A start-up sells inspections of offshore foundations, moorings and pipelines. It needs a compact, remotely piloted underwater inspection drone, and its first crews should be diving with it this season. Two people launch it by hand from a small boat. The pilot must hold it still in a current while it looks under, over and along a structure, often in silty water. Its stereo pictures are used for measuring.

The crews already own the winch and the sonar. The winch carries a 7 mm tether with one optical fibre and an aramid braid, but no power conductors. The 3D sonar measures 118 x 59 x 80 mm and weighs 0.74 kg. It must look where the cameras look, and come off when it isn't needed. Batteries are changed on deck between dives, in spray, without opening any housing that holds electronics.

| Need | Target or limit |
|---|---|
| Volume | 60 a year |
| Depth | 1,000 m in sea water, IP68 |
| Speed ahead | 4 knots |
| Control | along and about all three axes |
| View | 120° up to 90° down from level |
| Endurance | 1 h at a mean load of 450 W |
| Supply | 48 V nominal |
| Mass in air | aim 40 kg, limit 55 kg |
| Size on deck | 1,100 x 700 x 370 mm, with the tether's end fitting |
| Tools | 2 kg |
| Tether pull | 600 N, straight aft |
| Temperature | -10 to 50 °C |
| Build cost | €40,000 without sonar and tether |
| Forming tools | €60,000 for the whole vehicle |

## Design

**What 1,000 m and 4 knots ask**

- Pressure: 1,025 x 9.81 x 1,000 = 10.1 MPa on every dry housing.
- Drag: at 2.06 m/s the dynamic pressure is 2.17 kPa. On a front of 0.60 x 0.306 m that is 400 N times the drag coefficient.
- Carrying: two people, with a jerk of 2 g.

**1. Seven equal thrusters**

Four level thrusters stand at 41° to the centre line and three upright ones form a triangle, so thrust is available along and about all three axes. At an estimated 85 N each, the level ones give 4 x 85 x cos 41° = 257 N ahead and 223 N sideways. A simpler set with two thrusters facing ahead gives only 170 N. Using one unit seven times also means 420 ducts and 420 propellers a year, enough to justify moulds.

**2. No rotating seal on a thruster**

With a shaft seal, the sea would push an 8 mm shaft in with 10.1 x 50 = 505 N, and the seal would wear. Instead, magnet rings drive through a closed titanium cup. Its wall is 1.3 mm, which fits the 2.5 mm between the rings. Hoop stress at its bore is 2 x 10.1 x 14.8² / (14.8² - 13.5²) = 120 MPa, against a yield of about 275. The coupling slips at 2.8 N m, just above the motor's peak of 2.5, so it passes full torque but limits the shock when a rope stops the propeller. The driver then trips on current. The wet shaft runs in ceramic bearings, flooded.

**3. Small pressure housings, with the batteries apart**

One tube round two 67.4 mm batteries side by side would need a bore of at least 135 mm, more length for the electronics, and an opened seal at every battery change. I use a 130 mm bore hull for the electronics and two separate packs that slide out aft.

- Hull: the 5 mm wall carries 2 x 10.1 x 70² / (70² - 65²) = 147 MPa. 6061-T6 yields at 276.
- Packs: the 3 mm waist carries 2 x 10.1 x 37² / (37² - 34²) = 130 MPa.
- Energy: 2 x 25.2 V x 13.5 Ah = 680 Wh. In series the packs give the 48 V bus.

**4. The whole head tilts**

A fixed dome over two lenses 96 mm apart would be over 120 mm across. Scaled from a 42 mm dome with a 4 mm wall, it needs about 12 mm of glass, and the sonar would still need its own tilt. So cameras, two small domes and sonar turn together on 25 mm trunnions.

- The sea presses each trunnion in with 10.1 x 491 = 5.0 kN. An angular contact bearing takes it: 0.38 x 5.0 = 1.9 kN equivalent, against a static rating of 5.
- The worm motor gives 3.5 x 61/21 = 10.2 N m, or 9.4 after gear losses. Seals and bearings take an estimated 4 at depth. Two kilograms at the face need 2 x 9.81 x 0.123 = 2.4.
- The worm holds the head without a brake. A clutch slips at 14 N m if the head is struck.

**5. A frame cut from sheet**

Side frames are 12 mm HDPE, which is lighter than water and takes knocks. The cheeks and bulkheads between them are 10 mm acetal, which holds threads in its edges. The thrusters sit on 8 mm aluminium decks and brackets.

The handles are outboard and the weight is inboard, so a diagonal stay ties each cheek's foot to the outer edge of its deck. At 2 g each side lifts 46.1 x 9.81 = 452 N. If the stay carried all of it, it would pull with 452 x 221/168 = 595 N, or 4 MPa in its 10 x 14 mm bar.

**6. Lift that survives the depth**

Twenty-one blocks of syntactic foam, 0.35 g/cm³ and rated for 1,000 m, fill the space under the covers and round the hull. Behind the head they stop 3 mm short of the faceplate's sweep. Another 5 mm of foam at their front would leave only 0.3 mm beyond about 100° down, less than plates and foam can be relied on to keep. A lighter foam would save mass but not hold the pressure. Steel trim plates of 0.21 kg hang at two stations under the floor.

**7. Covers without moulds**

Carbon laminate would be stiffer, but each cover shape needs its own mould, and the tooling limit is €60,000. The eight covers are sintered in PA12 and painted. That leaves four moulds: duct, duct tail, and a propeller of each hand.

**8. Light, current and leads**

- Two arcs of 60 LEDs sit at the outer edges, away from the lenses, to reduce glare from silt. A thermistor, not in the model yet, is to dim them in air.
- Seven thruster drivers at 12 A and 5 A for the rest make 89 A, but the packs give 80 A. The computer holds the sum to 80, and a latch opens the thrusters' switch at 100.
- Leads run clear of the ducts, and their connectors differ by kind, in key or size. Clips hold the tether and the leads to the lights and bow thrusters. The compass sits outside the hull, away from the main current.
- The tether's braid ends in a grip on an M8 eye, so the optical connector carries no pull.

**Making**

- HDPE and acetal plates: routed, with edge holes drilled in jigs. Outlines stay flat.
- Aluminium plates: laser-cut, then drilled and tapped.
- Hull, packs, pods, caps, shafts and cups: turned, with ports milled or drilled.
- Light housings, camera bar and faceplate: milled.
- Ducts and propellers: moulded in PA6-GF30, with draft and rounded roots. The duct is two mouldings, welded.
- Floats: milled from foam.
- Bought: motors, drivers, magnets, bearings, seals, cells, cameras, domes, connectors and screws.

**Assembly and service**

1. Build and close the thrusters, head and hull on the bench.
2. Bolt the cheeks, with their decks and stays, to the bulkheads, and hang the floats under the stern decks. Slide in the head from the front.
3. Add transom, thrusters, side frames with lights and handles, then the floor.
4. Fit the floats under the shells, the shells, and the floats under the hull. Lower in the hull, plug it in, and add the deck floats and covers.
5. Slide in the packs and trim in a tank.

To reach the electronics, take off the deck cover and tail cowl, lift out the deck floats, unplug the leads and remove four screws. The hull then lifts out by its yokes. A pack needs its plug and the keeper's two screws.

**Check against the brief**

- Volume, 60 a year: the processes suit it, but the hours for 420 thrusters aren't worked out yet.
- Depth and IP68: to be tested. The walls worked above stay under 150 MPa, and by the Windenburg-Trilling formula hull and packs buckle at about 30 and 19 MPa; caps, domes and seals need a pressure test.
- Speed: missed as drawn. 257 N reaches 4 knots only with a drag coefficient below 0.64, and thrust falls with speed. A blunt open frame usually has 0.8 to 1. At 0.8 it needs 0.8 x 400 = 320 N; at 1, each level thruster must give 400 / (4 x cos 41°) = 133 N at 4 knots. Power grows at least as thrust to the power of 1.5, so in the same ducts these four would draw about 4 x 12 x (133 / 85)^1.5 = 94 A, and the packs give 80. Before release, the 85 N thrusters must give way to stronger ones, and the packs and their leads to ones for more current, all sized after a towing test, at a cost in mass.
- Control: met, six axes. What current 223 N can hold it against sideways must come from the towing test.
- View: met, 150° up and 110° down. On deck the sonar touches at 107° down.
- Stereo measuring: accuracy not shown. One bar holds both cameras, but they must be calibrated under water and checked on a known length.
- Sonar: comes off after the upper drum cover's four screws, its own four and its plug.
- Battery change: opens no electronics housing. Sealing caps for unplugged connectors, the sonar's too, must be added to the model.
- Endurance: met. 80% of 680 Wh at 450 W is 1.2 h.
- Supply: met, 42 to 58.8 V.
- Mass: an estimated 46.1 kg, to be weighed. The 40 kg aim is missed, the 55 kg limit met as drawn. Deep-rated foam is the price. Can your crews accept this weight, and up to 55 - 46.1 = 8.9 kg more for stronger thrusters, packs and the foam to float them?
- Size: met, 988 x 600 x 334 mm with the sonar at its furthest reach.
- Tools: 2 kg met with help. Removing the trim plates and using the 0.4 kg of spare lift covers about 1.1 kg in water. Thrust or a float on the tool carries the rest, and also levels a tool at the bow.
- Tether pull: met. 600 N puts 58 MPa in the transom, and the eye is rated for 140 kg.
- Temperature: to be tested, with the packs at -10 °C and the electronics on deck at 50 °C, without the sea's cooling.
- Build cost and tools: not costed. Flat plates, one thruster design and only four moulds serve both, and also the early first dives. Quotes must be set against €40,000 and €60,000 before release.
- First dives this season: not shown. Ask delivery times for the moulds and stronger thrusters.

Known weak spots: the centre of buoyancy lies only an estimated 18 mm above the centre of mass, so roll and pitch lean on the thrusters. All seven thrusters can't run at full current together. Each pod's connector stands in its own jet and costs some thrust, which the towing test must include. The model doesn't include the changes that the speed calls for yet: it still has the 85 N thrusters, and the 80 A packs with their leads and foam.

design.py (build123d, millimetres) builds the pieces and their assembly, and ends with product, the parts list, where each made piece names the folder of its shop programs. Its other words: bodies: what moves as one, the first standing still; joins: how the copies of a body hold; joints: a tree, each at 0 in the pose drawn; couples: gears, screws, belts and cables; springs: their two ends; cables: drawn only; order: each copy with the way it comes from, and how far; show: about six seconds of the product at work; slack: loose by nature, but captive; yearly: how many are made in a year; spec: the ratings, loads, sizes and flows of such a product; drives: what moves each axis; tools: tool points with their payload; balances: it walks, flies, swims or balances. Part 1 of 5:

FILE: design.py
"""Inspection ROV for 1,000 m: seven magnetically coupled thrusters, a tilting stereo head with sonar, two light arcs."""

import math
from functools import cache, partial

from build123d import *


# y runs aft from the centre of the light arcs; heights count from the middle plane.
MID = 153  # middle plane above the floor, and radius of the bow arcs

# Screws: pitch, clearance hole, cap head (diameter), counterbore, key
PITCH = {3: 0.5, 4: 0.7, 5: 0.8, 6: 1.0, 8: 1.25, 10: 1.5, 16: 1.5}
CLEAR = {3: 3.4, 4: 4.5, 5: 5.5, 6: 6.6, 8: 9}
CAP_HEAD = {3: 5.5, 4: 7, 5: 8.5, 6: 10}
BUTTON_HEAD = {3: 5.7, 4: 7.6, 5: 9.5, 6: 10.5}
COUNTERBORE = {3: 6, 4: 8, 5: 10}
KEY = {3: 2.5, 4: 3, 5: 4, 6: 5}
SUNK = 2.24  # ISO 10642: head diameter over thread diameter
RUN_OUT = 3  # pitches drilled beyond a blind thread
PORT, SUPPLY_PORT, PORT_DEEP = 10, 16, 10  # M10 x 1.5 ports for connectors and plugs, M16 x 1.5 for the packs' leads
ELBOW, SUPPLY_ELBOW = (PORT, 8.5, 15, 17, 20), (SUPPLY_PORT, 12, 22, 20, 28)  # connectors: thread and its length, hexagon, height and reach of the side outlet
ANODE, SMALL_ANODE = (5, 30, 8), (3, 16, 6)  # zinc discs, one on each pressure housing at least: screw, diameter, height

# Side frames
FRAME_IN, FRAME_T, EDGE_R = 260, 12, 3
FRAME_WAIST, FRAME_END, FRAME_END_H = 380, 615, 112  # stern
WINDOW_R, WINDOW_TOP, WINDOW_HUMP, WINDOW_SILL, WINDOW_END = 129, 56, -99, -106, 590
HUMP_END = 40
FRAME_POCKETS, FRAME_POCKET_DEEP = [[(-44, 84), (152, 84), (152, 143), (-10, 143), (-44, 134)], [(334, 74), (603, 74), (603, 100), (400, 141), (334, 143)]], 8  # behind the shells
HANDLE_Y, HANDLE_Z, HANDLE_GRIP, HANDLE_BAR, HANDLE_LEG, HANDLE_R = 242, (108, 176), 116, 25, 30, 8  # one on each side, beside the centre of mass
HAND_ROOM, HAND_ROOM_R, HANDLE_NUT_SEAT = 50, 12, (12, 10)  # under and inboard of the bar
HANDLE_BOLTS = [(HANDLE_Y + s * (HANDLE_GRIP + HANDLE_LEG) / 2, z) for s in (-1, 1) for z in (122, 141)]

# Cheeks and bulkheads
CHEEK_IN, CHEEK_T, CHEEK_TOP, CHEEK_TOE = 97.5, 10, 114, -148
CHEEK_OUT = CHEEK_IN + CHEEK_T
CHEEK_NOSE, NOTCH_BACK, NOTCH_TOP, NOTCH_LOW = -88, -48, 23, -57
CHEEK_HEEL, BEAM_LOW = 510, 40
SKID_Y, SKID_ROOT, SKID_SOLE, SKID_R = (240, 340), 48, 24, 6  # two under each cheek, level with the side frames, keep the trim weights off the deck
CHEEK_WINDOWS = [(66, 228, -102, 54), (250, 361, -108, 54), (379, 488, -104, 54), (-4, 166, 74, 103), (186, 228, 74, 104),
                 (250, 488, 74, 104), (514, 547, 73, 104), (565, 627, 50, 104), (645, 676, 50, 104), (-4, 54, -132, -48), (-54, -16, -96, -68), (66, 112, -136, -113), (-76, -12, 34, 54)]  # y0, y1, z0, z1
BULKHEAD_Y, BULKHEAD_T, BULKHEAD_LOW = (234, 494), 10, -126
BULKHEAD_SCREW_Z, BULKHEAD_DOWEL_Z, DOWEL = (92, -20, -111), 36, 5  # dowels in the bow one only
HEAD_SLOT = 20.4  # the head slides out forward
YOKE_T, YOKE_LOW, YOKE_TOP, YOKE_EAR, YOKE_SCREW_X, YOKE_HAND = 12, 58, 142, (65, 12), 58, (38, 92, 118)  # ears: half width and height; hand hole: half width, from, to
COMPASS, COMPASS_Z, COMPASS_HOLE_X = (40, 18, 18), 131, 16  # on the bow yoke, far from the packs' current
CHEEK_CLIP, LIGHT_CLIP_X, TETHER_CLIP_Y, TETHER_Z = (60, 40), 219, (556, 636), 85  # where cables are held
CLIP_T, CLIP_W, CLIP_SCREW, CLIP_END = 1.2, 10, 8, 13  # nylon P-clip; the last two count from the cable's skin
THRUSTER_LEAD, LIGHT_LEAD, SUPPLY_LEAD, TETHER = 6, 4, 10, 7

# Decks and brackets under the shells
DECK_Z, DECK_T = 60, 8
DECK_TOP, DECK_MID = DECK_Z + DECK_T, DECK_Z + DECK_T / 2
BOW_DECK_EDGE, BOW_DECK_END = [(CHEEK_OUT, -66), (144, -72, 20), (198, -120, 10), (FRAME_IN, -105)], 0
STERN_DECK_EDGE, STERN_DECK_START = [(FRAME_IN, 556), (204, 556, 10), (166, 532, 30), (CHEEK_OUT, 529)], 203
BOW_DECK_WINDOWS = [[(116, -20), (116, -45), (166, -45), (214, -86), (252, -86), (252, -20)]]
STERN_DECK_WINDOWS = [[(116, 220), (252, 220), (252, 304), (116, 304)],
                      [(116, 320), (243, 320), (243, 378), (252, 386), (252, 456), (243, 464), (243, 476), (252, 484), (252, 532), (232, 532), (171, 479), (142, 510), (116, 510), (116, 484), (125, 476), (125, 464), (116, 456)]]
DECK_CHEEK_Y, DECK_FRAME_Y = (-55, -10, 212, 312, 470, 520), (-95, -10, 212, 312, 470, 545)
BRACKET_T, BRACKET_Z, BRACKET_SCREW_Z = 8, (72, 112), (80, 100)
STAY_Y, STAY_T, STAY_W = 370, 10, 14  # a diagonal in each side bay, on a post of the cheek
STAY_FOOT_Z, STAY_HEAD_X, STAY_EDGE, STAY_PAD = -108, 251, 8, 19  # its screws in cheek and deck; material beside and along each
TRANSOM_SCREW_Z, EYE_Z = (52, 100), 64
GRIP_PIN, GRIP_FORK, GRIP_SLEEVE, GRIP_RISE = 25, (10, 16, 12), (13, 45, 105), 12  # pin aft of the transom; fork inside, outside, height; sleeve diameter, from, to; its axis over the pin

# Floor
FLOOR_Z, FLOOR_T, FLOOR_NOSE, FLOOR_KINK, FLOOR_ROOT, FLOOR_END = -131, 10, -55, 197, 12, 204
FLOOR_TOP, FLOOR_BRIDGE = FLOOR_Z + FLOOR_T, 140
WASH_GAP = (122, 15, 160, 50)  # under each lift thruster, open to the side frame: x, y0, y1, corner
FLOOR_BAR_Y, FLOOR_BAR_W = 385, 30
TONGUE_END, TONGUE_BAR = 492, 32  # the floor bar's middle runs aft under the hull
FLOOR_HOLES = [(x, y) for x in (190, 212, 234) for y in (-30, -8)]  # for tools
RAIL_W, RAIL_H = 12, 14
RAIL_X, RAIL_Z, RAIL_END = FRAME_IN - RAIL_W / 2, FLOOR_TOP + RAIL_H / 2, FLOOR_BAR_Y + FLOOR_BAR_W / 2
CLEAT_H, CLEAT_BOLT_Y, CLEAT_FLOOR_Y, CLEAT_NUT_SEAT = 20, (-34, 6), (-46, -14), (12, 6.5)  # the short rail at the bow
RAIL_BOLT_Y, RAIL_FLOOR_Y, CHEEK_FLOOR_Y = (174, 280, 368), (190, FLOOR_BAR_Y), (156, 190, FLOOR_BAR_Y, TONGUE_END - TONGUE_BAR / 2)
WEIGHT_SIZE, WEIGHT_HOLE_X, WEIGHT_BOLT_POCKET = (190, 70, 2), 78, (16, 8.3, 4)  # the pocket keeps a bolt's head from turning
WEIGHT_Y, WEIGHTS = (172, TONGUE_END - TONGUE_BAR / 2), (1, 3)  # two stations of six plates at most; as drawn, for sea water without tools
LIGHT_LEAD_AT, LIGHT_LEAD_SLOT = (60, 72), 9  # the slot is open to the window, so that the lead is laid in with its plug on

# Lights
LIGHT_W, LIGHT_FLANGE, LIGHT_EDGE_R, LIGHT_INNER_R, SEAT_R, SEAT_STEP, SEATS = 28, 2, 1.5, 135, 145, 16, 10
LIGHT_BREAK = 0.3  # on the open edges of the housing
SEAT_ANGLES = [180 + SEAT_STEP * (k - (SEATS - 1) / 2) for k in range(SEATS)]
LIGHT_SCREW_R, LIGHT_SCREW_ANGLES = 140, [180 + SEAT_STEP * k for k in range(-4, 5)]
LEAD_ANGLES, LEAD_HOLE = (96, 264), 5  # cable entry and pouring hole
LED_BOARD, LED_BOARD_AT = (37, 16, 1.6), 12
LED, LED_H, LED_ROW, LED_COLUMN = 7, 1, 13.5, 7.6
LED_SPOTS = [(row * LED_ROW, column * LED_COLUMN / 2) for row in (-1, 0, 1) for column in (-1, 1)]
LED_BUS_R, LED_BUS_SPREAD = 147.4, 9  # a wire along each edge of the boards
LED_SCREW_X = (-LED_ROW / 2, LED_ROW / 2)
LIGHT_COVER_R, LIGHT_COVER_T = 150.5, 2

# Shells: x, y of the nose, height, radius of the brow, height at the tail (the last
SHELL_ROWS = [(104, -90, 128, 126, 123), (180, -126, 142, 143, 118), (259.5, -141, 152, 152, 113)]
SHELL_LOW, SHELL_WALL, SHELL_LIP, SHELL_BEVEL, SHELL_TAIL_R = 57, 2, 6, 6, 30
SHELL_RIM = 3  # the outboard edge is rolled in
SHELL_EDGE = SHELL_ROWS[-1][0] - SHELL_RIM
INTAKE_D, INTAKE_LOW = 141, 126  # a collar leads the water down to each lift thruster
SHELL_SEAM, SEAM = 236, 0.4  # each shell is sintered in two lengths
SHELL_POSTS, POST_D, POST_FLOOR = [(184, 212), (184, 312), (191, 520)], 14, 6
KNOB_AT, KNOB_D, KNOB_H, KNOB_SEAT, KNOB_FLUTES, FLUTE_D = (166, -12), 36, 7, 143, 18, 3
KNOB_NECK = (30, 1.5)
KNOB_SKIRT, KNOB_HUB_D, KNOB_HUB_H, KNOB_THREAD, STUD, STUD_L = 10, 16, 12, 13.5, 6, 83
COVER_TOP, COVER_SHOULDER, COVER_LOW, COVER_END, COVER_SCREW_X, COVER_POST_D = 151.5, 20, 86, 509, 72, 9
COVER_NOSE = [(181, COVER_LOW), (160, 124, 14), (176, COVER_TOP + 1, 20)]  # it clears the sonar's sweep
COVER_VENT_D, COVER_VENT_Y = 6, (181, 222, 500)  # they let the air out of the nose and from over each yoke
FLOAT_GAP, HULL_FLOATS, HEAD_FLOAT_W, SONAR_LEAD_ROOM = 0.5, 3, (83, 85.5), 10
BOW_FLOAT_END, STERN_FLOAT_Y, BROW_Y, BROW_LOW, PACK_SLOT = 50, (185, 466), (185, 210), 82, 36
CHIN_TOP, CHIN_SCREW, CHIN_SEAT = -18, (48.5, 160), 14
CHIN_EDGE = [(201, CHIN_TOP, 3), (196, -46, 150), (186, -73, 14), (132, -100, 14), (110, -100, 10), (89, -114, 3)]  # round the sweep of sonar, drum and faceplate
FLANK_Y, FLANK_T, FLANK_LOW, FLANK_OUT, FLANK_BOLT_X = 162, 100, -26, 250, 146
FLANK_SEAT = (20, 35)  # diameter and depth of the screw's recess

# Thrusters. z runs from the duct's mouth to the tail of the pod, y to the mounting pad.
TOE = 41
BOW_MOUTH, STERN_MOUTH = (156, -112, -20), (216, 492, -20)  # the stern pair has its pods inboard, within the frame
LIFT_MOUTH, TAIL_MOUTH = (183, 92, 129), (0, 606, 139)  # upright, each over open water
MOUTH_R, DUCT_R, THROAT_R, DUCT_L, DUCT_BELLY = 68.5, 76, 58.2, 58, 47
PAD_Y, PAD_Z, PAD_SIZE, PAD_HOLES, PAD_POST = 80, 37, (76, 20), (64, 11), (10, 1.5)
PAD_SPOTS = [(i * PAD_HOLES[0] / 2, PAD_Y, PAD_Z + k * PAD_HOLES[1] / 2) for i in (-1, 1) for k in (-1, 1)]
DUCT_WALL, DRAFT, FLOOD_D = 2.5, 1, 7
DUCT_FILLET, HOLLOW_FILLET = 1.5, 1.2  # at the roots of pad and struts, and in the hollow behind the lip
VENT_D, VENT_Z = 4, 8  # on the pad's side, at the top of an upright duct's hollow
STRUT_T, STRUT_H, RING_Z, RING_T = 3.8, 15, 67.5, 4.5
PROP_R, PROP_PITCH, PROP_Z, HUB_D, HUB_Z, HUB_DRAFT = 56.5, 95, 22, 16, (9, 35), 0.15
BLADE = [(6, 21, 4.6), (14, 26, 4.4), (26, 37, 3.6), (42, 48, 2.8), (58, 50, 2.2)]  # radius, chord, thickness
BLADE_EDGE, BLADE_Z, BLADE_FILLET = 0.9, 21, 1.5  # full thrust bends the tips 0.8 mm; they clear the struts by 4.5
PIN_D, PIN_L, PIN_Z = 3, 16, 32.5
SPINNER_Z, SPINNER_TIP_D, PAN_HEAD = 1, 8.4, (8, 2.4, 1.2)  # the last: diameter, height and slot of ISO 1580 M4
POD_D, POD_BORE, POD_Z, POD_BOLT_R = 60, 50, (94, 169), 26
FUNNEL_Z, FUNNEL_TIP_D, FUNNEL_NECK_D, FUNNEL_NECK_Z = (36, 91), 20, 45, 61
TAIL_END, TAIL_R = 190, 10
# Inside the pod
PROP_SHAFT_D, PROP_SHAFT_Z, FOLLOWER_SEAT_D = 8, (9.5, 68), 7
FUNNEL_INLET, FLUSH_D, FLUSH_Z, JACK_R = 13, 4, (64.5, 86.5), 12  # the wet side runs flooded, and drains on deck
B688, B6900, B7004 = (8, 16, 5, 10.6), (10, 22, 6, 13.8), (20, 42, 12, 27)  # bore, outside, width, inner ring
PROP_BEARING_Z, MOTOR_BEARING_Z, REAR_FLOAT = (40, 52), (97, 152), 0.02  # the last: play of the rear bearing in its seat
CIRCLIP_Z, CIRCLIP_GROOVE_W, SPACER_BORE = 59, 1.1, 13.8  # a spacer keeps the circlip's lugs 2 off the turning ring
FUNNEL_SLEEVE, FUNNEL_SEAT_Z = (3.2, 4.5, 5.9, 1), 77  # bore, outside, flange and its thickness
FUNNEL_BORE, FUNNEL_BORE_Z, FOLLOWER_D, FOLLOWER_Z = 41.5, 61.5, 40, 62.5
OUTER_MAGNET, INNER_MAGNET, MAGNET_Z = (31, 37, 14), (20, 26, 14), 74
CUP_D, CUP_BORE, CUP_Z, CUP_FLOOR, PILOT_H = 29.6, 27, 68.6, 4.8, 2
CUP_RING = (34, 2)
DRIVER_END, DRIVER_BORE, SHAFT_HOLLOW = 90, 8, (6, 52)
STACK_Z, STACK_L, STATOR_BORE, ROTOR_D, ROTOR_BORE, END_TURN = 107, 40, 30, 28.8, 13, 3.5
TAIL_RING, TAIL_RING_Z, TAIL_SCREW_Z, TAIL_PORT_Z, TAIL_PORT_X, TAIL_PORT_DEEP = (48.5, 2), 156, 164.5, 179, 27, 13
SEAL_RELIEF, SEAL_CONE, POD_SEAL_END = 1.6, 2.3, 160  # screws that cross a bore lie in a wider mouth, which the O-ring passes untouched
TAIL_BORE, TAIL_HOLLOW, TAIL_FRONT, TAIL_FLOOR = 52, 36, 154, 181
POD_STEP, CARRIER_Z, CARRIER_WEB_Z, CARRIER_HUB_D, CARRIER_END = 151, (151.1, TAIL_FRONT), 152, 26, 160.5  # the carrier's rim lies between the step and the tail cap
CARRIER_WINDOW, CARRIER_PIN, CARRIER_PLAY = (18, 9, 36), (2, 6, 22.5), 0.08  # radius, width and arc of four ways for the motor's plug; diameter, length and radius of its key
THRUSTER_DRIVER, DRIVER_HOLE_Y, DRIVER_BASE = (20, 28, 10), 11, 2
MOTOR_PLUG, MOTOR_PLUG_AT, FEED_PLUG, FEED_PLUG_AT, PLUG_SUNK = (6, 12, 8), (-6.5, 0), (5, 9, 8), (3, 0), 3  # keyed plugs in the driver's face
PRESS, SEAT_FIT, BOND, SLIP = 0.03, 0.01, 0.06, 0.06  # interference of a knurl or disc and of an M7 bearing seat, glue gap, and play of a pilot, on the diameter

# Head. Its pieces are drawn about the tilt axis x, looking along -y.
HEAD_Y, HEAD_UP, SWEEP_UP, SWEEP_DOWN = 17, 2, 150, 110
DRUM_R, DRUM_HALF, DRUM_BEVEL, DRUM_WALL, DRUM_EYE_R = 129, 96, (10, 7), 2, 44
FACE_HALF, FACE_FLAT, FACE_FRONT, FACE_BACK, FACE_SCREW_Z = 57, 47, -123, -96, 35.5
FACE_POCKET, FACE_WELL = (9, 70, 35, 53, 19), (26, 56)  # x0, x1, z0, z1, depth; width, height; in the back
FACET_IN, FACET_BACK, FACET_HIGH = 69, -104, 100  # the face's sides are cones, and run out in facets on the covers
EYE_X, EYE_D, RECESS, RECESS_FLOOR, RECESS_Y = 48, 48, (7, 86, 41), 16, -105
DOME_R, DOME_WALL, DOME_FLANGE = 21, 4, (48, 3)
SONAR, SONAR_AT, SONAR_PUCK_H = (118, 59, 63), (0, -87.5, 58), 17
SONAR_PUCK_D = 60
# Inside the head
HOUSING_D, BORE, HOUSING_HALF, FLAT_Y, CAP_BOLT_R = 154, 130, 80, -73, 71
BIG_RING, BIG_GROOVE = (124, 3.53), (124.3, 4.7)
CAP_RECESS_D, HEAD_CAP_FLANGE, HEAD_CAP_H, HEAD_CAP_WEB, HEAD_CAP_HUB_D, HEAD_CAP_HUB_H = 116, 8, 26, 19, 60, 28
FLUTE_ROOT_D, FLUTE_W, FLUTE_END, FLUTE_PORT_END = 143, 17, 9, 15  # flutes end so many degrees from a cap screw, and from the sonar's port
CAP_FACE, CONE_FOOT_D = HOUSING_HALF + HEAD_CAP_FLANGE, HEAD_CAP_HUB_D + 2 * (HEAD_CAP_HUB_H - HEAD_CAP_WEB)
HEAD_RING_Z, ROTARY_RING, ROTARY_GROOVE, ROTARY_RING_Z = (11, 18), (24.5, 3.53), (31, 4.2), (3, 9.3)
TRUNNION_D, TRUNNION_BORE, TRUNNION_FLANGE, TRUNNION_PILOT, TRUNNION_BOLT_R = 25, 14, 62, (20, 5), 26
TRUNNION_SEAT, TRUNNION_SHOULDER, TRUNNION_STEP = CAP_FACE - CHEEK_IN, -4, HEAD_CAP_HUB_H - B7004[2]  # at 1,000 m the step presses on the bearing with 5 kN
KEEP_RING, KEEP_RING_BOLT_R, KEEP_RING_ANGLES = (36, HEAD_CAP_HUB_D, 4), 25.5, range(0, 360, 45)
SLIP_RING, SLIP_RING_Z, SLIP_RING_ROTOR = (12.4, 20), 10, (5, 3.5)
TRUNNION_END, TRUNNION_HOLLOW = TRUNNION_SEAT - TRUNNION_PILOT[1], 38
COVER_BOLT_R, STOP_R, STOP_D, STOP_SPARE = 56, 36, 6, 3
MODULE, WHEEL_TEETH, PINION_TEETH, GEAR_W, GEAR_Z, BACKLASH = 1, 61, 21, 10, 33, 0.12
GEAR_CENTRES = MODULE * (WHEEL_TEETH + PINION_TEETH) / 2
WHEEL_HOLE_D, WHEEL_HOLE_R = 12, 20.5
CLUTCH_D, CLUTCH_FLATS, CLUTCH_END, CLUTCH_PLATE, FRICTION_T, SPRING_H = 12, 9, 61, (25, 4), 1, 1.65  # it slips at 14 N m
CLUTCH_PLATE_Z, DISC_SPRING = GEAR_Z + GEAR_W + FRICTION_T, (12.2, 25, 1.5)
PINION_Z, PINION_HUB, PINION_STUB, PINION_RELIEF, PINION_SCREW_Z = 33.5, (16, 14), 7.5, (8.2, 12), 19
BUSH, BRIDGE_PILLAR = (10, 12, 7, 18, 1), 27  # bore, outside, length, flange and its thickness
PILLAR_L, MOTOR_PILLAR_L, PILLAR_SPOTS, PLATE_T = 30, 40, [(i * 30, k * 38) for i in (-1, 1) for k in (-1, 1)], 3
GEARBOX, GEARBOX_END, GEARBOX_HOLES, TILT_MOTOR, TILT_SHAFT = (58, 40, 33), 18, (48, 30), (31.5, 52), (8, 15, 7)
TILT_TAG, TILT_TAG_Y = (8, 0.5, 2.8), 10.4
ENCODER_RING, ENCODER_Z, READER_X, READER_HOLE_Y, READER_H = (20, 50, 6), 33, 38, 10, 16
PROCESSOR, PROCESSOR_HOLES = (70, 56, 22), (62, 48)
BAR_HALF, BAR_LOBE_R, BAR_H, BAR_WAIST = 79, 31, 42, 27
BAR_SCREWS = [(i * x, k * 18) for i in (-1, 1) for x in (20, 72) for k in (-1, 1)]
CAMERA_D, CAMERA_FLANGE, CAMERA_PORT, BAR_RING, DOME_RING = 26, (30, 2), 22, (34, 2), (38, 2)
RETAINER, RETAINER_BOLT_R = (62, 6), 27.5
BAR_ANODE = (9, 13.5)  # on the bar's end: above the eyes, and ahead of the housing's flat
SONAR_HOLES, SONAR_OUTLET_Z = [(i * 38, z) for i in (-1, 1) for z in (84, 98)], 93
SONAR_BRACKET_W, SONAR_BRACKET_T, SONAR_BRACKET_Z, SONAR_EAR_X = 92, 3, (52, 106), 20
TILT_DRIVER_X = 41

# Hull, tray and packs. z runs inward from a cap's outer face.
HULL_Z, HULL_D, COLLAR_L = 32, 140, 16
HULL_Y = (BULKHEAD_Y[0] + BULKHEAD_T + 1, BULKHEAD_Y[1] - 1)  # it lifts out of the bulkheads by its yokes
HULL_CAP_FLANGE, HULL_CAP_H, HULL_CAP_WEB, HULL_BOSS, HULL_RING_Z = 10, 28, 15, (100, BULKHEAD_T), (13, 20)
HULL_L = HULL_Y[1] - HULL_Y[0] - 2 * HULL_CAP_FLANGE
HULL_BOLT_R, PORT_R = 56, 37
BOW_PORTS = {"compass": (90,), "light": (50, 130), "lift": (10, 170), "bow": (330, 210), "vent": (290,), "head": (250,)}  # degrees up from +x, right side first
STERN_PORTS = {"supply": (0, 180), "stern": (45, 135), "tether": (90,), "depth": (225,), "tail": (270,), "switch": (315,)}
TRAY_T, TRAY_W, TRAY_FOOT, FOOT_PAD_T = 4, 110, (50, 22, 14), 1  # a foot at each end bears the tray, and leads its heat into a cap
TRAY_L, FOOT_Z = HULL_Y[1] - HULL_Y[0] - 2 * HULL_CAP_WEB - FOOT_PAD_T, -TRAY_T - TRAY_FOOT[2] / 2
FOOT_SCREW, TRAY_SCREW_X, TRAY_PIN, TRAY_PIN_DEEP = (19, 18), 11, (5, 20), 8
DRIVE_MODULE, DRIVE_HOLE_X = (44, 30, 13), 18.5
SLOTS = [(-25, 176), (25, 176), (25, 46)]  # right and left light driver, network switch
POWER_BOARD, POWER_BOARD_Y, BOARD_PILLAR = (110, 164, 1.6), 108, 5
SWITCH_PAD, SWITCH_PAD_AT = (68, 26, BOARD_PILLAR), (18, -33)  # from the main switch to the tray
POWER_HOLES = [(i * 51, k * 77) for i in (-1, 1) for k in (-1, 0, 1)]
TERMINALS = [(-40, -74), (-25, -74), (25, -74), (40, -74)]  # minus and plus of the right pack, then of the left
OUTLETS = {"light": [(-30, 77), (30, 77)], "bow": [(-20, 77), (20, 77)], "lift": [(-10, 77), (10, 77)], "head": [(0, 77)], "stern": [(-47, -14), (47, -14)], "tail": [(-47, 14)]}
HEADERS = {"switch": (-32, -44), "computer": (0, 20), "network": (-8.75, 33), "compass": (3.75, 33)}
COMPUTER, COMPUTER_HOLES = (64, 90, 14), (56, 82)
PACK_X, PACK_Z, PACK_D, PACK_BORE, PACK_WAIST = 50, -80, 76, 68, (74, 14, 20)  # the last: diameter, and where its slopes begin and end
PACK_CAP_FLANGE, PACK_SPIGOT, PACK_CAP_WEB, PACK_RECESS_D = 4, 16, 9, 52
PACK_RING, PACK_RING_Z, PACK_SEAL_Z, PACK_SCREW_Z, PACK_SCREW_ANGLES = (64.5, 2), 15.2, 14.3, 8.5, range(0, 360, 60)
PACK_BOSS, PACK_TIP = (40, 4), (22, 12)  # the nose: its seat in the bow bulkhead, and the end of its lead-in
PACK_NECK, PACK_GRIP, PACK_ANODE_R = (26, 9), (42, 12), 29.5  # the tail: fingers hook behind the rim
PACK_Y, PACK_L = BULKHEAD_Y[0] + BULKHEAD_T, BULKHEAD_Y[1] - BULKHEAD_Y[0]
KEEPER, CELL_PAD = (54, 30, 4), (44, PACK_BORE, 2)

# Circlip DIN 472 16 x 1 and wave washer for a 22 mm bearing, in each thruster
INTERNAL_CIRCLIP_T = 1  # ring thickness
INTERNAL_CIRCLIP_LUG = 3.8  # height of the lugs, across the ring
INTERNAL_CIRCLIP_B = 2  # ring's width opposite the gap
INTERNAL_CIRCLIP_HOLE = 1.7  # plier holes
INTERNAL_CIRCLIP_GROOVE = 16.8  # groove diameter
INTERNAL_CIRCLIP_GAP = 4.2  # gap between the lugs, fitted
WAVE_WASHER_OD = 21.6  # outer diameter
WAVE_WASHER_ID = 17.8  # inner diameter
WAVE_WASHER_T = 0.3  # sheet thickness
WAVE_WASHER_HIGH = 1.2  # working height, as drawn

FOAM_GRADE = "syntactic foam, 0.35 g/cm3, for 1,000 m"  # of all floats

UP, DOWN = (Align.CENTER, Align.CENTER, Align.MIN), (Align.CENTER, Align.CENTER, Align.MAX)
SIDES = (1, -1)  # right, left


# ---------------------------------------------------------------- features

def polar(radius, angle):
    return radius * math.cos(math.radians(angle)), radius * math.sin(math.radians(angle))


def spot(at, way):
    """A place on a face, with z along its outward normal."""
    return Plane(origin=at, z_dir=way).location


def at_z(z):
    return Pos(0, 0, z)


def ring_of(radius, angles, z, way=1):
    return [spot((*polar(radius, a), z), (0, 0, way)) for a in angles]


def outline(*corners):
    """A closed sketch through corners (u, v); a third number rounds the corner, or chamfers it if negative."""
    with BuildSketch() as sketch:
        with BuildLine():
            Polyline(*[c[:2] for c in corners], close=True)
        make_face()
        for u, v, size in (c for c in corners if len(c) == 3):
            corner = sketch.vertices().sort_by_distance((u, v, 0))[0]
            fillet(corner, size) if size > 0 else chamfer(corner, -size)
    return sketch.sketch


def section(*corners):
    """Half the section of a round piece, in (radius, z)."""
    return Plane.XZ * outline(*corners)


def window(u0, u1, v0, v1, radius):
    with Locations(((u0 + u1) / 2, (v0 + v1) / 2)):
        RectangleRounded(abs(u1 - u0), abs(v1 - v0), radius, mode=Mode.SUBTRACT)


def drilled(d, depth):
    Cylinder(d / 2, depth, align=DOWN, mode=Mode.SUBTRACT)


def tapped(d, depth):
    """A blind thread, with its core hole running on."""
    drilled(d, depth)
    drilled(round(d - PITCH[d], 1), depth + RUN_OUT * PITCH[d])


def counterbored(d, depth, head):
    drilled(CLEAR[d], depth)
    drilled(COUNTERBORE[d], head)


def countersunk(d, depth):
    drilled(CLEAR[d], depth)
    Cone(d / 2, SUNK * d / 2, (SUNK - 1) * d / 2, align=DOWN, mode=Mode.SUBTRACT)


def groove(inner, outer, z, width):
    """A ring groove between two diameters, from z upward."""
    revolve(section((inner / 2, z), (outer / 2, z), (outer / 2, z + width), (inner / 2, z + width)), Axis.Z, mode=Mode.SUBTRACT)


def face_gland(ring):
    """Inner and outer diameter, and depth, of a face groove for an O-ring under outside pressure."""
    return ring[0], ring[0] + 2.8 * ring[1], 0.775 * ring[1]


def flat_edges(part, *heights):
    return [e for z in heights for e in part.edges().filter_by_position(Axis.Z, z - 0.01, z + 0.01) if e.bounding_box().size.Z < 0.01]


# ---------------------------------------------------------------- where the assemblies stand

VEHICLE = Pos(0, 0, MID)
HEAD = VEHICLE * Pos(0, HEAD_Y, 0) * Rot(-HEAD_UP, 0, 0)


def upright(x):
    """For side plates: x aft, y up, z to the right."""
    return VEHICLE * Plane((x, 0, 0), (0, 1, 0), (1, 0, 0)).location


def athwart(y, x=0, z=0):
    """For cross plates: x to the right, y up, z forward from the aft face at y."""
    return VEHICLE * Plane((x, y, z), (1, 0, 0), (0, -1, 0)).location


def thruster_plane(mouth, axis, pad):
    return Plane(mouth, Vector(pad).cross(Vector(axis)), axis)


AHEAD, ACROSS = polar(1, TOE)
THRUSTER_PLANES = {
    "bow right": thruster_plane(BOW_MOUTH, (ACROSS, AHEAD, 0), (0, 0, 1)),
    "bow left": thruster_plane((-BOW_MOUTH[0], *BOW_MOUTH[1:]), (-ACROSS, AHEAD, 0), (0, 0, 1)),
    "stern right": thruster_plane(STERN_MOUTH, (-ACROSS, AHEAD, 0), (0, 0, 1)),
    "stern left": thruster_plane((-STERN_MOUTH[0], *STERN_MOUTH[1:]), (ACROSS, AHEAD, 0), (0, 0, 1)),
    "lift right": thruster_plane(LIFT_MOUTH, (0, 0, -1), (0, 1, 0)),
    "lift left": thruster_plane((-LIFT_MOUTH[0], *LIFT_MOUTH[1:]), (0, 0, -1), (0, 1, 0)),
    "tail": thruster_plane(TAIL_MOUTH, (0, 0, -1), (0, 1, 0)),
}
BRACKET_Y, TRANSOM_Y = LIFT_MOUTH[1] + PAD_Y, TAIL_MOUTH[1] + PAD_Y
STERN = TRANSOM_Y + BRACKET_T
STOP_CLEAR = 2 * math.degrees(math.asin(STOP_D / 2 / STOP_R)) + STOP_SPARE
STOP_ANGLES = (180 - SWEEP_UP - STOP_CLEAR, 180 + SWEEP_DOWN + STOP_CLEAR)  # in the cheek; the head's pin points ahead
DIAGONALS, SIX_BOLTS = (45, 135, 225, 315), range(30, 360, 60)


def pad_holes(name):
    return [THRUSTER_PLANES[name].from_local_coords(p) for p in PAD_SPOTS]


# ---------------------------------------------------------------- frame

def frame_pockets():
    with BuildSketch() as pockets:
        for corners in FRAME_POCKETS:
            add(outline(*[(*c, 10) for c in corners]))
    return pockets.sketch


@cache
def make_side_frame_right():
    fore, aft, sill = HANDLE_Y - HANDLE_GRIP / 2, HANDLE_Y + HANDLE_GRIP / 2, HANDLE_Z[1] - HANDLE_BAR - HAND_ROOM
    with BuildPart() as frame:
        with BuildSketch() as plate:
            add(outline((0, MID), (0, -MID), (FRAME_WAIST, -MID, 400), (FRAME_END, -FRAME_END_H, 45), (FRAME_END, FRAME_END_H, 45), (FRAME_WAIST, MID, 400),
                        (aft, MID, 5), (aft, sill, HAND_ROOM_R), (fore, sill, HAND_ROOM_R), (fore, MID, 5)))
            Circle(MID)
            with BuildSketch(mode=Mode.SUBTRACT) as bay:
                add(outline((-MID, WINDOW_TOP), (-MID, WINDOW_HUMP), (HUMP_END, WINDOW_HUMP, 40), (HUMP_END + 30, WINDOW_SILL, 40),
                            (FRAME_WAIST + 40, WINDOW_SILL, 200), (WINDOW_END, WINDOW_SILL + 22, 30), (WINDOW_END, WINDOW_TOP, 30)))
                with BuildSketch(mode=Mode.INTERSECT):
                    Circle(WINDOW_R)
                    Rectangle(FRAME_END, 2 * WINDOW_R, align=(Align.MIN, Align.CENTER))
                for end, radius in ((0, 40), (-1, 6)):
                    fillet(bay.vertices().filter_by(lambda v: v.X < 0).sort_by(Axis.Y)[end], radius)
            with Locations((LIGHT_LEAD_AT[0], WINDOW_TOP)):
                SlotCenterPoint((0, 0), (0, LIGHT_LEAD_AT[1] - WINDOW_TOP), LIGHT_LEAD_SLOT, mode=Mode.SUBTRACT)
            for s in SIDES:
                fillet(plate.vertices().sort_by_distance((LIGHT_LEAD_AT[0] + s * LIGHT_LEAD_SLOT / 2, WINDOW_TOP, 0))[0], 5)
        extrude(amount=FRAME_T)
        fillet(flat_edges(frame, 0, FRAME_T), EDGE_R)
        with Locations(*ring_of(LIGHT_SCREW_R, LIGHT_SCREW_ANGLES, 0, -1)):
            counterbored(4, FRAME_T, 4.5)
        with Locations(*[(y, DECK_MID, FRAME_T) for y in DECK_FRAME_Y], *[(BRACKET_Y + BRACKET_T / 2, z, FRAME_T) for z in BRACKET_SCREW_Z]):
            drilled(CLEAR[4], FRAME_T)
        with Locations(*[(y, RAIL_Z, FRAME_T) for y in RAIL_BOLT_Y]):
            drilled(CLEAR[5], FRAME_T)
        with Locations(*[(y, FLOOR_TOP + CLEAT_H / 2, FRAME_T) for y in CLEAT_BOLT_Y]):
            drilled(CLEAR[5], FRAME_T)
            drilled(*CLEAT_NUT_SEAT)
        with Locations(*[spot((*p, 0), (0, 0, -1)) for p in HANDLE_BOLTS]):
            counterbored(5, FRAME_T, 5)
        extrude(frame_pockets(), FRAME_POCKET_DEEP, dir=(0, 0, 1), mode=Mode.SUBTRACT)
    return frame.part


def make_side_frame_left():
    return mirror(make_side_frame_right(), Plane.XY)


@cache
def cheek_outline():
    brow = HEAD_Y - math.sqrt(CHEEK_TOP ** 2 - NOTCH_TOP ** 2)
    skids = [(y + along / 2, z, SKID_R) for y in SKID_Y for along, z in ((-SKID_ROOT, FLOOR_TOP), (-SKID_SOLE, -MID), (SKID_SOLE, -MID), (SKID_ROOT, FLOOR_TOP))]
    with BuildSketch() as plate:
        add(outline((HEAD_Y, CHEEK_TOP), (HEAD_Y, NOTCH_TOP), (NOTCH_BACK, NOTCH_TOP), (NOTCH_BACK, NOTCH_LOW), (CHEEK_NOSE - 4, NOTCH_LOW, 5), (-62, -97, 90),
                    (6, CHEEK_TOE, 30), (112, CHEEK_TOE, 20), (FLOOR_BRIDGE - 4, FLOOR_TOP, 10), *skids, (CHEEK_HEEL, FLOOR_TOP, 6), (CHEEK_HEEL, BEAM_LOW, 20), (STERN + 6, BEAM_LOW, 6), (STERN + 6, CHEEK_TOP, 6)))
        with BuildLine():
            RadiusArc((brow, NOTCH_TOP), (HEAD_Y, CHEEK_TOP), CHEEK_TOP)
            Polyline((HEAD_Y, CHEEK_TOP), (HEAD_Y, NOTCH_TOP), (brow, NOTCH_TOP))
        make_face()
        for corner, radius in (((brow, NOTCH_TOP), 5), ((NOTCH_BACK, NOTCH_TOP), 16), ((NOTCH_BACK, NOTCH_LOW), 16)):  # the notch clears the bow duct
            fillet(plate.vertices().sort_by_distance((*corner, 0))[0], radius)
        with Locations((NOTCH_BACK, 0)):
            SlotCenterToCenter(2 * (HEAD_Y - NOTCH_BACK), HEAD_SLOT, mode=Mode.SUBTRACT)
        for s in SIDES:
            fillet(plate.vertices().sort_by_distance((NOTCH_BACK, s * HEAD_SLOT / 2, 0))[0], 5)
    return plate.sketch


@cache
def make_cheek_right():
    with BuildPart() as cheek:
        extrude(cheek_outline(), CHEEK_T, dir=(0, 0, 1))
        fillet(flat_edges(cheek, 0, CHEEK_T), 2)
        with BuildSketch():
            for y0, y1, z0, z1 in CHEEK_WINDOWS:
                with Locations(((y0 + y1) / 2, (z0 + z1) / 2)):
                    RectangleRounded(y1 - y0, z1 - z0, min(18, (z1 - z0) / 2 - 1, (y1 - y0) / 2 - 1))
        extrude(amount=CHEEK_T, mode=Mode.SUBTRACT)
        with Locations((HEAD_Y, 0, CHEEK_T)):
            with Locations(*ring_of(TRUNNION_BOLT_R, DIAGONALS, 0)):
                drilled(CLEAR[5], CHEEK_T)
            with Locations(*ring_of(STOP_R, STOP_ANGLES, 0)):
                drilled(STOP_D, CHEEK_T)  # M6
        for y in BULKHEAD_Y:
            with Locations(*[(y + BULKHEAD_T / 2, z, CHEEK_T) for z in BULKHEAD_SCREW_Z]):
                counterbored(5, CHEEK_T, 5)
        with Locations((BULKHEAD_Y[0] + BULKHEAD_T / 2, BULKHEAD_DOWEL_Z, CHEEK_T)):
            drilled(DOWEL, CHEEK_T)
        with Locations((CHEEK_CLIP[0], CHEEK_CLIP[1] + THRUSTER_LEAD / 2 + CLIP_SCREW, CHEEK_T), *[(y, TETHER_Z - TETHER / 2 - CLIP_SCREW, CHEEK_T) for y in TETHER_CLIP_Y]):
            drilled(4, CHEEK_T)  # M4
        inner = [(y, DECK_MID) for y in DECK_CHEEK_Y] + [(BRACKET_Y + BRACKET_T / 2, z) for z in BRACKET_SCREW_Z] + [(STAY_Y, STAY_FOOT_Z)]
        with Locations(*[spot((*p, 0), (0, 0, -1)) for p in inner]):
            counterbored(4, CHEEK_T, 4.5)
        with Locations(*[(TRANSOM_Y + BRACKET_T / 2, z, CHEEK_T) for z in TRANSOM_SCREW_Z]):
            drilled(CLEAR[4], CHEEK_T)
        with Locations(*[spot((y, FLOOR_TOP, CHEEK_T / 2), (0, -1, 0)) for y in CHEEK_FLOOR_Y]):
            tapped(5, 12)
    return cheek.part


def make_cheek_left():
    return mirror(make_cheek_right(), Plane.XY)


def bulkhead(pack_hole, keeper):
    """A cross plate that cradles one hull cap, open upward, and carries both packs."""
    with BuildPart() as plate:
        with BuildSketch():
            with Locations((0, (CHEEK_TOP + BULKHEAD_LOW) / 2)):
                RectangleRounded(2 * CHEEK_IN, CHEEK_TOP - BULKHEAD_LOW, 4)
            with Locations((0, HULL_Z)):
                Circle(HULL_BOSS[0] / 2, mode=Mode.SUBTRACT)
                Rectangle(HULL_BOSS[0], CHEEK_TOP, align=(Align.CENTER, Align.MIN), mode=Mode.SUBTRACT)
            with Locations(*[(s * PACK_X, PACK_Z) for s in SIDES]):
                Circle(pack_hole / 2, mode=Mode.SUBTRACT)
            for s in SIDES:
                window(s * 61, s * 86, -10, 80, 9)
            window(-18, 18, -52 if keeper else -116, -30, 10)
        extrude(amount=BULKHEAD_T)
        for s in SIDES:
            with Locations(*[spot((s * CHEEK_IN, z, BULKHEAD_T / 2), (s, 0, 0)) for z in BULKHEAD_SCREW_Z]):
                tapped(5, 13)
            with Locations(spot((s * COVER_SCREW_X, CHEEK_TOP, BULKHEAD_T / 2), (0, 1, 0))):
                tapped(4, 11)
            with Locations(spot((s * YOKE_SCREW_X, CHEEK_TOP, BULKHEAD_T / 2), (0, 1, 0))):
                tapped(5, 15)
        if keeper:
            with Locations(*[(0, PACK_Z + k * 8, BULKHEAD_T) for k in SIDES]):
                drilled(5, BULKHEAD_T)  # M5
        else:
            with Locations(*[spot((s * CHEEK_IN, BULKHEAD_DOWEL_Z, BULKHEAD_T / 2), (s, 0, 0)) for s in SIDES]):
                drilled(DOWEL, 12)  # into the window, so that it can be driven out
    return plate.part


def make_bow_bulkhead():
    return bulkhead(PACK_BOSS[0] + 0.4, False)


def make_stern_bulkhead():
    return bulkhead(PACK_D + 0.5, True)


def make_hull_yoke():
    """Bolted to a hull cap, it closes a bulkhead's slot, and is the handle that the hull is lifted out by."""
    tongue, (ear, high), (hand, low, top) = HULL_BOSS[0] / 2 - 0.3, YOKE_EAR, YOKE_HAND
    half = [(tongue, YOKE_LOW, -2), (tongue, CHEEK_TOP), (ear, CHEEK_TOP), (ear, CHEEK_TOP + high, 2), (tongue, CHEEK_TOP + high, 3.5), (tongue, YOKE_TOP, 10)]
    with BuildPart() as yoke:
        with BuildSketch():
            add(outline(*half, *[(-c[0], *c[1:]) for c in half[::-1]]))
            with Locations((0, HULL_Z)):
                Circle(HULL_BOSS[0] / 2, mode=Mode.SUBTRACT)
            with Locations(*[(s * (tongue + 1), CHEEK_TOP - 1) for s in SIDES]):  # the cutter's room in the corners under the ears
                Circle(3.5, mode=Mode.SUBTRACT)
            window(-hand, hand, low, top, 12)
        extrude(amount=YOKE_T, dir=(0, 0, 1))
        with Locations((0, HULL_Z, YOKE_T)):
            with Locations(*ring_of(HULL_BOLT_R, DIAGONALS[:2], 0)):
                drilled(CLEAR[5], YOKE_T)
        with Locations(*[(s * COMPASS_HOLE_X, COMPASS_Z, YOKE_T) for s in SIDES]):
            drilled(3, YOKE_T)  # M3
        with Locations(*[spot((s * YOKE_SCREW_X, CHEEK_TOP + high, YOKE_T / 2), (0, 1, 0)) for s in SIDES]):
            drilled(CLEAR[5], high)
    return yoke.part


def make_compass():
    """Potted, with its lead moulded into the underside."""
    with BuildPart() as compass:
        Box(*COMPASS[:2], 3, align=UP)
        Box(2 * COMPASS_HOLE_X - 8, *COMPASS[1:], align=UP)
        with Locations(*[(s * COMPASS_HOLE_X, 0, 3) for s in SIDES]):
            drilled(CLEAR[3], 3)
    return compass.part


def deck(corners, windows, thruster, threads, sunk=()):
    """A plate from cheek to side frame that carries a level thruster and the floats."""
    first, last = min(c[1] for c in corners), max(c[1] for c in corners)
    with BuildPart() as plate:
        with BuildSketch():
            add(outline(*corners))
            for opening in windows:
                add(outline(*[(*c, 8) for c in opening]), mode=Mode.SUBTRACT)
        extrude(amount=DECK_T, dir=(0, 0, 1))
        with Locations(*[(p.X, p.Y, DECK_T) for p in pad_holes(thruster)], *[(*at, DECK_T) for at in sunk]):
            countersunk(4, DECK_T)
        for d, at in threads:
            with Locations((*at, DECK_T)):
                drilled(d, DECK_T)
        for x, way, ys in ((CHEEK_OUT, -1, DECK_CHEEK_Y), (FRAME_IN, 1, DECK_FRAME_Y)):
            with Locations(*[spot((x, y, DECK_T / 2), (way, 0, 0)) for y in ys if first < y < last]):
                tapped(4, 12)
    return plate.part


@cache
def make_bow_deck_right():
    return deck([*BOW_DECK_EDGE, (FRAME_IN, BOW_DECK_END), (CHEEK_OUT, BOW_DECK_END)], BOW_DECK_WINDOWS, "bow right", [(STUD, KNOB_AT)])


def make_bow_deck_left():
    return mirror(make_bow_deck_right(), Plane.YZ)


FLANK_SPOTS = [(FLANK_BOLT_X, FLANK_Y + (k + 0.5) * FLANK_T) for k in range(2)]


@cache
def make_stern_deck_right():
    threads = [(4, at) for at in SHELL_POSTS] + [(STUD, at) for at in FLANK_SPOTS]
    return deck([(CHEEK_OUT, STERN_DECK_START), (FRAME_IN, STERN_DECK_START), *STERN_DECK_EDGE], STERN_DECK_WINDOWS, "stern right", threads, [(STAY_HEAD_X, STAY_Y)])


def make_stern_deck_left():
    return mirror(make_stern_deck_right(), Plane.YZ)


def make_deck_stay():
    """Ties the foot of a cheek to the outer edge of its stern deck, and so carries the vehicle from its handles; turned over for the left side."""
    x, z = STAY_HEAD_X, STAY_FOOT_Z
    slope = (DECK_Z - z) / (x - CHEEK_OUT)
    high = STAY_W / 2 * math.hypot(1, slope)
    wide = high / slope
    foot = [(CHEEK_OUT, z + high), (CHEEK_OUT, z - STAY_EDGE), (CHEEK_OUT + STAY_PAD, z - STAY_EDGE, 3), (CHEEK_OUT + STAY_PAD, z + STAY_PAD * slope - high, 6)]
    head = [(x - STAY_PAD / slope + wide, DECK_Z - STAY_PAD, 6), (x + STAY_EDGE, DECK_Z - STAY_PAD, 3), (x + STAY_EDGE, DECK_Z), (x - wide, DECK_Z)]
    with BuildPart() as stay:
        extrude(outline(*foot, *head), STAY_T, dir=(0, 0, 1))
        with Locations(spot((CHEEK_OUT, z, STAY_T / 2), (-1, 0, 0)), spot((x, DECK_Z, STAY_T / 2), (0, 1, 0))):
            tapped(4, 12)
    return stay.part


def make_lift_bracket():
    """Holds a lift thruster; turned over for the left side."""
    with BuildPart() as plate:
        with BuildSketch():
            add(outline((CHEEK_OUT, BRACKET_Z[0]), (FRAME_IN, BRACKET_Z[0]), (FRAME_IN, BRACKET_Z[1]), (CHEEK_OUT, BRACKET_Z[1])))
            for x0, x1 in ((124, 143), (159, 207), (223, 243)):
                window(x0, x1, BRACKET_Z[0] + 7, BRACKET_Z[1] - 7, 8)
        extrude(amount=BRACKET_T)
        with Locations(*[(p.X, p.Z, BRACKET_T) for p in pad_holes("lift right")]):
            drilled(CLEAR[4], BRACKET_T)
        with Locations(*[spot((x, z, BRACKET_T / 2), (way, 0, 0)) for x, way in ((CHEEK_OUT, -1), (FRAME_IN, 1)) for z in BRACKET_SCREW_Z]):
            tapped(4, 12)
        with Locations(spot((LIGHT_CLIP_X, BRACKET_Z[0], BRACKET_T / 2), (0, -1, 0))):
            tapped(4, 8.5)
    return plate.part

def make_transom():
    """Holds the tail thruster and the tether eye."""
    low = BEAM_LOW
    with BuildPart() as plate:
        with BuildSketch():
            add(outline((-CHEEK_IN, low, 4), (CHEEK_IN, low, 4), (CHEEK_IN, CHEEK_TOP), (-CHEEK_IN, CHEEK_TOP)))
            for s in SIDES:
                window(s * 26, s * 88, 58, 91, 8)  # the tether passes the left one
        extrude(amount=BRACKET_T)
        with Locations(*[(p.X, p.Z, BRACKET_T) for p in pad_holes("tail")]):
            drilled(CLEAR[4], BRACKET_T)
        with Locations((0, EYE_Z, BRACKET_T)):
            drilled(8, BRACKET_T)  # M8
        with Locations(*[spot((s * CHEEK_IN, z, BRACKET_T / 2), (s, 0, 0)) for s in SIDES for z in TRANSOM_SCREW_Z],
                       *[spot((s * COVER_SCREW_X, CHEEK_TOP, BRACKET_T / 2), (0, 1, 0)) for s in SIDES]):
            tapped(4, 12)
    return plate.part


FLOOR_SCREWS = [(s * x, y) for s in SIDES for x, ys in ((RAIL_X, CLEAT_FLOOR_Y + RAIL_FLOOR_Y), (CHEEK_IN + CHEEK_T / 2, CHEEK_FLOOR_Y)) for y in ys]
WEIGHT_BOLTS = [(s * WEIGHT_HOLE_X, y) for y in WEIGHT_Y for s in SIDES]
CHIN_SCREWS = [(s * CHIN_SCREW[0], CHIN_SCREW[1]) for s in SIDES]


def bolt_pockets(spots):
    with BuildSketch() as pockets:
        with Locations(*spots):
            RectangleRounded(*WEIGHT_BOLT_POCKET[:2], 3.2)
    return Pos(0, 0, FLOOR_T) * pockets.sketch


def make_floor_plate():
    inner, fore, aft, corner = WASH_GAP
    half = [(CHEEK_OUT + 0.5, FLOOR_BRIDGE, 4), (CHEEK_OUT + 0.5, FLOOR_ROOT, 4), (FLOOR_KINK, FLOOR_NOSE, 6), (FRAME_IN, FLOOR_NOSE, 4),
            (FRAME_IN, fore, 4), (inner, fore, corner), (inner, aft, corner), (FRAME_IN, aft, 4), (FRAME_IN, FLOOR_END, 4)]
    with BuildPart() as plate:
        extrude(outline(*half, *[(-x, y, r) for x, y, r in half[::-1]]), FLOOR_T, dir=(0, 0, 1))
        fillet(flat_edges(plate, FLOOR_T), 2)
        with Locations(*[(x, y, FLOOR_T) for x, y in FLOOR_SCREWS + WEIGHT_BOLTS if y < FLOOR_END]):
            drilled(CLEAR[5], FLOOR_T)
        with Locations(*[(s * x, y, FLOOR_T) for s in SIDES for x, y in FLOOR_HOLES]):
            drilled(CLEAR[4], FLOOR_T)
        with Locations(*[(*p, FLOOR_T) for p in CHIN_SCREWS]):
            drilled(STUD, FLOOR_T)  # M6
        extrude(bolt_pockets(WEIGHT_BOLTS[:2]), WEIGHT_BOLT_POCKET[2], dir=(0, 0, -1), mode=Mode.SUBTRACT)
    return plate.part


def make_floor_bar():
    fore, aft = FLOOR_BAR_Y - FLOOR_BAR_W / 2, FLOOR_BAR_Y + FLOOR_BAR_W / 2
    half = [(FRAME_IN, fore, 4), (FRAME_IN, aft, 4), (CHEEK_OUT + 4, aft, 8), (CHEEK_OUT + 4, TONGUE_END, 8)]
    with BuildPart() as bar:
        with BuildSketch():
            add(outline(*half, *[(-x, y, r) for x, y, r in half[::-1]]))
            window(-CHEEK_IN + 6, CHEEK_IN - 6, aft, TONGUE_END - TONGUE_BAR, 12)
        extrude(amount=FLOOR_T, dir=(0, 0, 1))
        fillet(flat_edges(bar, FLOOR_T), 2)
        with Locations(*[(x, y, FLOOR_T) for x, y in FLOOR_SCREWS + WEIGHT_BOLTS if y > FLOOR_END]):
            drilled(CLEAR[5], FLOOR_T)
        extrude(bolt_pockets(WEIGHT_BOLTS[2:]), WEIGHT_BOLT_POCKET[2], dir=(0, 0, -1), mode=Mode.SUBTRACT)
    return bar.part


def make_floor_rail():
    with BuildPart() as rail:
        extrude(outline((WASH_GAP[2], FLOOR_TOP), (RAIL_END, FLOOR_TOP), (RAIL_END, FLOOR_TOP + RAIL_H, 8), (WASH_GAP[2], FLOOR_TOP + RAIL_H, 8)), RAIL_W)
        with Locations(*[(y, RAIL_Z, RAIL_W) for y in RAIL_BOLT_Y]):
            drilled(5, RAIL_W)  # M5
        with Locations(*[spot((y, FLOOR_TOP, RAIL_W / 2), (0, -1, 0)) for y in RAIL_FLOOR_Y]):
            drilled(5, RAIL_H)  # M5
    return rail.part


def make_floor_cleat():
    top = FLOOR_TOP + CLEAT_H
    with BuildPart() as cleat:
        extrude(outline((FLOOR_NOSE, FLOOR_TOP), (WASH_GAP[1], FLOOR_TOP), (WASH_GAP[1], top, 8), (FLOOR_NOSE, top, 8)), RAIL_W)
        with Locations(*[(y, top - CLEAT_H / 2, RAIL_W) for y in CLEAT_BOLT_Y]):
            drilled(CLEAR[5], RAIL_W)
        with Locations(*[spot((y, FLOOR_TOP, RAIL_W / 2), (0, -1, 0)) for y in CLEAT_FLOOR_Y]):
            tapped(5, 12)
    return cleat.part


def make_trim_weight():
    """Plates come off for fresh water or for a tool, the forward ones first."""
    with BuildPart() as weight:
        with BuildSketch():
            RectangleRounded(*WEIGHT_SIZE[:2], 5)
            with Locations(*[(s * WEIGHT_HOLE_X, 0) for s in SIDES]):
                Circle(CLEAR[5] / 2, mode=Mode.SUBTRACT)
        extrude(amount=WEIGHT_SIZE[2])
    return weight.part


def make_handle():
    """A bow on the outside of a side frame."""
    (low, top), inner = HANDLE_Z, HANDLE_GRIP / 2
    half = [(inner, top - HANDLE_BAR, HAND_ROOM_R), (inner, low, 12), (inner + HANDLE_LEG, low, 12), (inner + HANDLE_LEG, top, 34)]
    with BuildPart() as handle:
        extrude(outline(*half, *[(-u, v, r) for u, v, r in half[::-1]]), HANDLE_BAR, dir=(0, 0, 1))
        fillet(flat_edges(handle, 0, HANDLE_BAR), HANDLE_R)
        with Locations(*[(y - HANDLE_Y, z, HANDLE_BAR) for y, z in HANDLE_BOLTS]):
            drilled(CLEAR[5], HANDLE_BAR)
            drilled(*HANDLE_NUT_SEAT)
    return handle.part


# ---------------------------------------------------------------- lights

def on_seat(angle, radius, along=0):
    """A place over an LED seat: x along the arc, z outward."""
    out = Vector(*polar(1, angle))
    return Plane(out * radius + Vector(0, 0, LED_BOARD_AT), Vector(-out.Y, out.X), out).location * Pos(along, 0, 0)


def bow_half(inner, outer):
    with BuildSketch() as arc:
        Circle(outer)
        Circle(inner, mode=Mode.SUBTRACT)
        Rectangle(outer, 2 * outer, align=(Align.MAX, Align.CENTER), mode=Mode.INTERSECT)
    return arc.sketch


def light_core():
    corners = [polar(SEAT_R / math.cos(math.radians(SEAT_STEP / 2)), 180 + SEAT_STEP * k) for k in range(-SEATS // 2 - 1, SEATS // 2 + 2)]
    with BuildSketch() as core:
        add(bow_half(LIGHT_INNER_R, MID))
        add(outline(*corners), mode=Mode.INTERSECT)
    return core.sketch


def make_light_housing():
    with BuildPart() as housing:
        extrude(light_core(), LIGHT_W - LIGHT_FLANGE, dir=(0, 0, 1))
        extrude(Pos(0, 0, LIGHT_W) * bow_half(LIGHT_INNER_R, MID), LIGHT_FLANGE, dir=(0, 0, -1))
        fillet(flat_edges(housing, LIGHT_W), LIGHT_EDGE_R)
        rim = max(flat_edges(housing, LIGHT_W - LIGHT_FLANGE), key=lambda e: e.length)
        chamfer([rim, *flat_edges(housing, 0)], LIGHT_BREAK)
        with Locations(*[on_seat(a, SEAT_R, x) for a in SEAT_ANGLES for x in LED_SCREW_X]):
            tapped(3, 6)
        with Locations(*ring_of(LIGHT_SCREW_R, LIGHT_SCREW_ANGLES, 0, -1)):
            tapped(4, 10)
        with Locations(*[on_seat(a, SEAT_R + 1) for a in LEAD_ANGLES]):
            drilled(LEAD_HOLE, SEAT_R + 2 - LIGHT_INNER_R)
    return housing.part


def make_led_board():
    with BuildPart() as board:
        Box(*LED_BOARD, align=UP)
        with Locations(*[(x, 0, LED_BOARD[2]) for x in LED_SCREW_X]):
            drilled(3.2, LED_BOARD[2])
    return board.part


def make_led():
    with BuildPart() as led:
        with BuildSketch():
            RectangleRounded(LED, LED, 1)
        extrude(amount=LED_H)
    return led.part


def make_potting():
    """Clear polyurethane, poured between seats and cover."""
    with BuildPart() as resin:
        with BuildSketch():
            add(bow_half(LIGHT_INNER_R + 1, LIGHT_COVER_R))
            add(light_core(), mode=Mode.SUBTRACT)
        extrude(amount=LIGHT_W - LIGHT_FLANGE, dir=(0, 0, 1))
        with Locations(*[on_seat(a, SEAT_R) for a in SEAT_ANGLES]):  # round the boards and their wires
            Box(*LED_BOARD[:2], LED_BOARD[2] + 1.7, align=UP, mode=Mode.SUBTRACT)
        with BuildSketch(*[Plane.XY.offset(LED_BOARD_AT + k * LED_BUS_SPREAD) for k in SIDES]):
            Circle(LED_BUS_R + 1.2)
            Rectangle(2 * MID, 2 * MID, align=(Align.MAX, Align.CENTER), mode=Mode.INTERSECT)
            with Locations((polar(SEAT_R, LEAD_ANGLES[0])[0] + 4, 0)):
                Rectangle(2 * MID, 2 * MID, align=(Align.MIN, Align.CENTER), mode=Mode.SUBTRACT)
        extrude(amount=1.2, both=True, mode=Mode.SUBTRACT)
        with Locations(*[on_seat(a, SEAT_R - 1) for a in LEAD_ANGLES]):
            Box(12, 2 * (LED_BUS_SPREAD + 1), 4.8, align=UP, mode=Mode.SUBTRACT)
    return resin.part


def make_light_cover():
    with BuildPart() as cover:
        extrude(bow_half(LIGHT_COVER_R, LIGHT_COVER_R + LIGHT_COVER_T), LIGHT_W - LIGHT_FLANGE - 0.6, dir=(0, 0, 1))
    return cover.part


# ---------------------------------------------------------------- shells, covers and floats
# The floats are sized for their grade: with them the vehicle weighs 46.1 kg, and floats level and 0.4 kg light in sea water.

def shell_section(row, inset, low, lip):
    """The side outline of a shell at one x, set in by inset."""
    x, nose, high, radius, tail = row
    crest = nose + math.sqrt(radius ** 2 - (SHELL_LOW - high + radius) ** 2)
    end, r = FRAME_END - inset, radius - inset
    with BuildSketch(Plane.YZ.offset(x)) as side:
        with BuildLine():
            chin = (crest - math.sqrt(r ** 2 - (low - high + radius) ** 2), low)
            RadiusArc(chin, (crest, high - inset), r)
            Line((crest, high - inset), (FRAME_WAIST - 60, high - inset))
            TangentArc((FRAME_WAIST - 60, high - inset), (end, tail - inset), tangent=(1, 0))
            Polyline((end, tail - inset), (end, low), chin)
        make_face()
        fillet(side.vertices().sort_by_distance((end, tail - inset, 0))[0], SHELL_TAIL_R - inset)
        if lip:
            fillet(side.vertices().sort_by_distance((*chin, 0))[0], lip)
    return side.sketch


@cache
def shell_room(inset, low):
    return Solid.make_loft([shell_section(row, inset, low, 0).wire() for row in SHELL_ROWS])


def slab(x0=-1000, x1=1000, y0=-1000, y1=1000, z0=-1000, z1=1000, mode=Mode.INTERSECT):
    with Locations((x0, y0, z0)):
        Box(x1 - x0, y1 - y0, z1 - z0, align=Align.MIN, mode=mode)


def hand_room(more):
    """A hollow at 45 degrees inboard of the right handle's bar."""
    with BuildPart() as room:
        with BuildSketch(Plane((FRAME_IN + FRAME_T + HANDLE_BAR / 2, HANDLE_Y, HANDLE_Z[1] - HANDLE_BAR / 2), (0, 1, 0), (1, 0, -1))):
            RectangleRounded(HANDLE_GRIP + 2 * more, HANDLE_BAR + 2 * (HAND_ROOM + more), HAND_ROOM_R + more)
        extrude(amount=2 * HAND_ROOM, both=True)
    return room.part
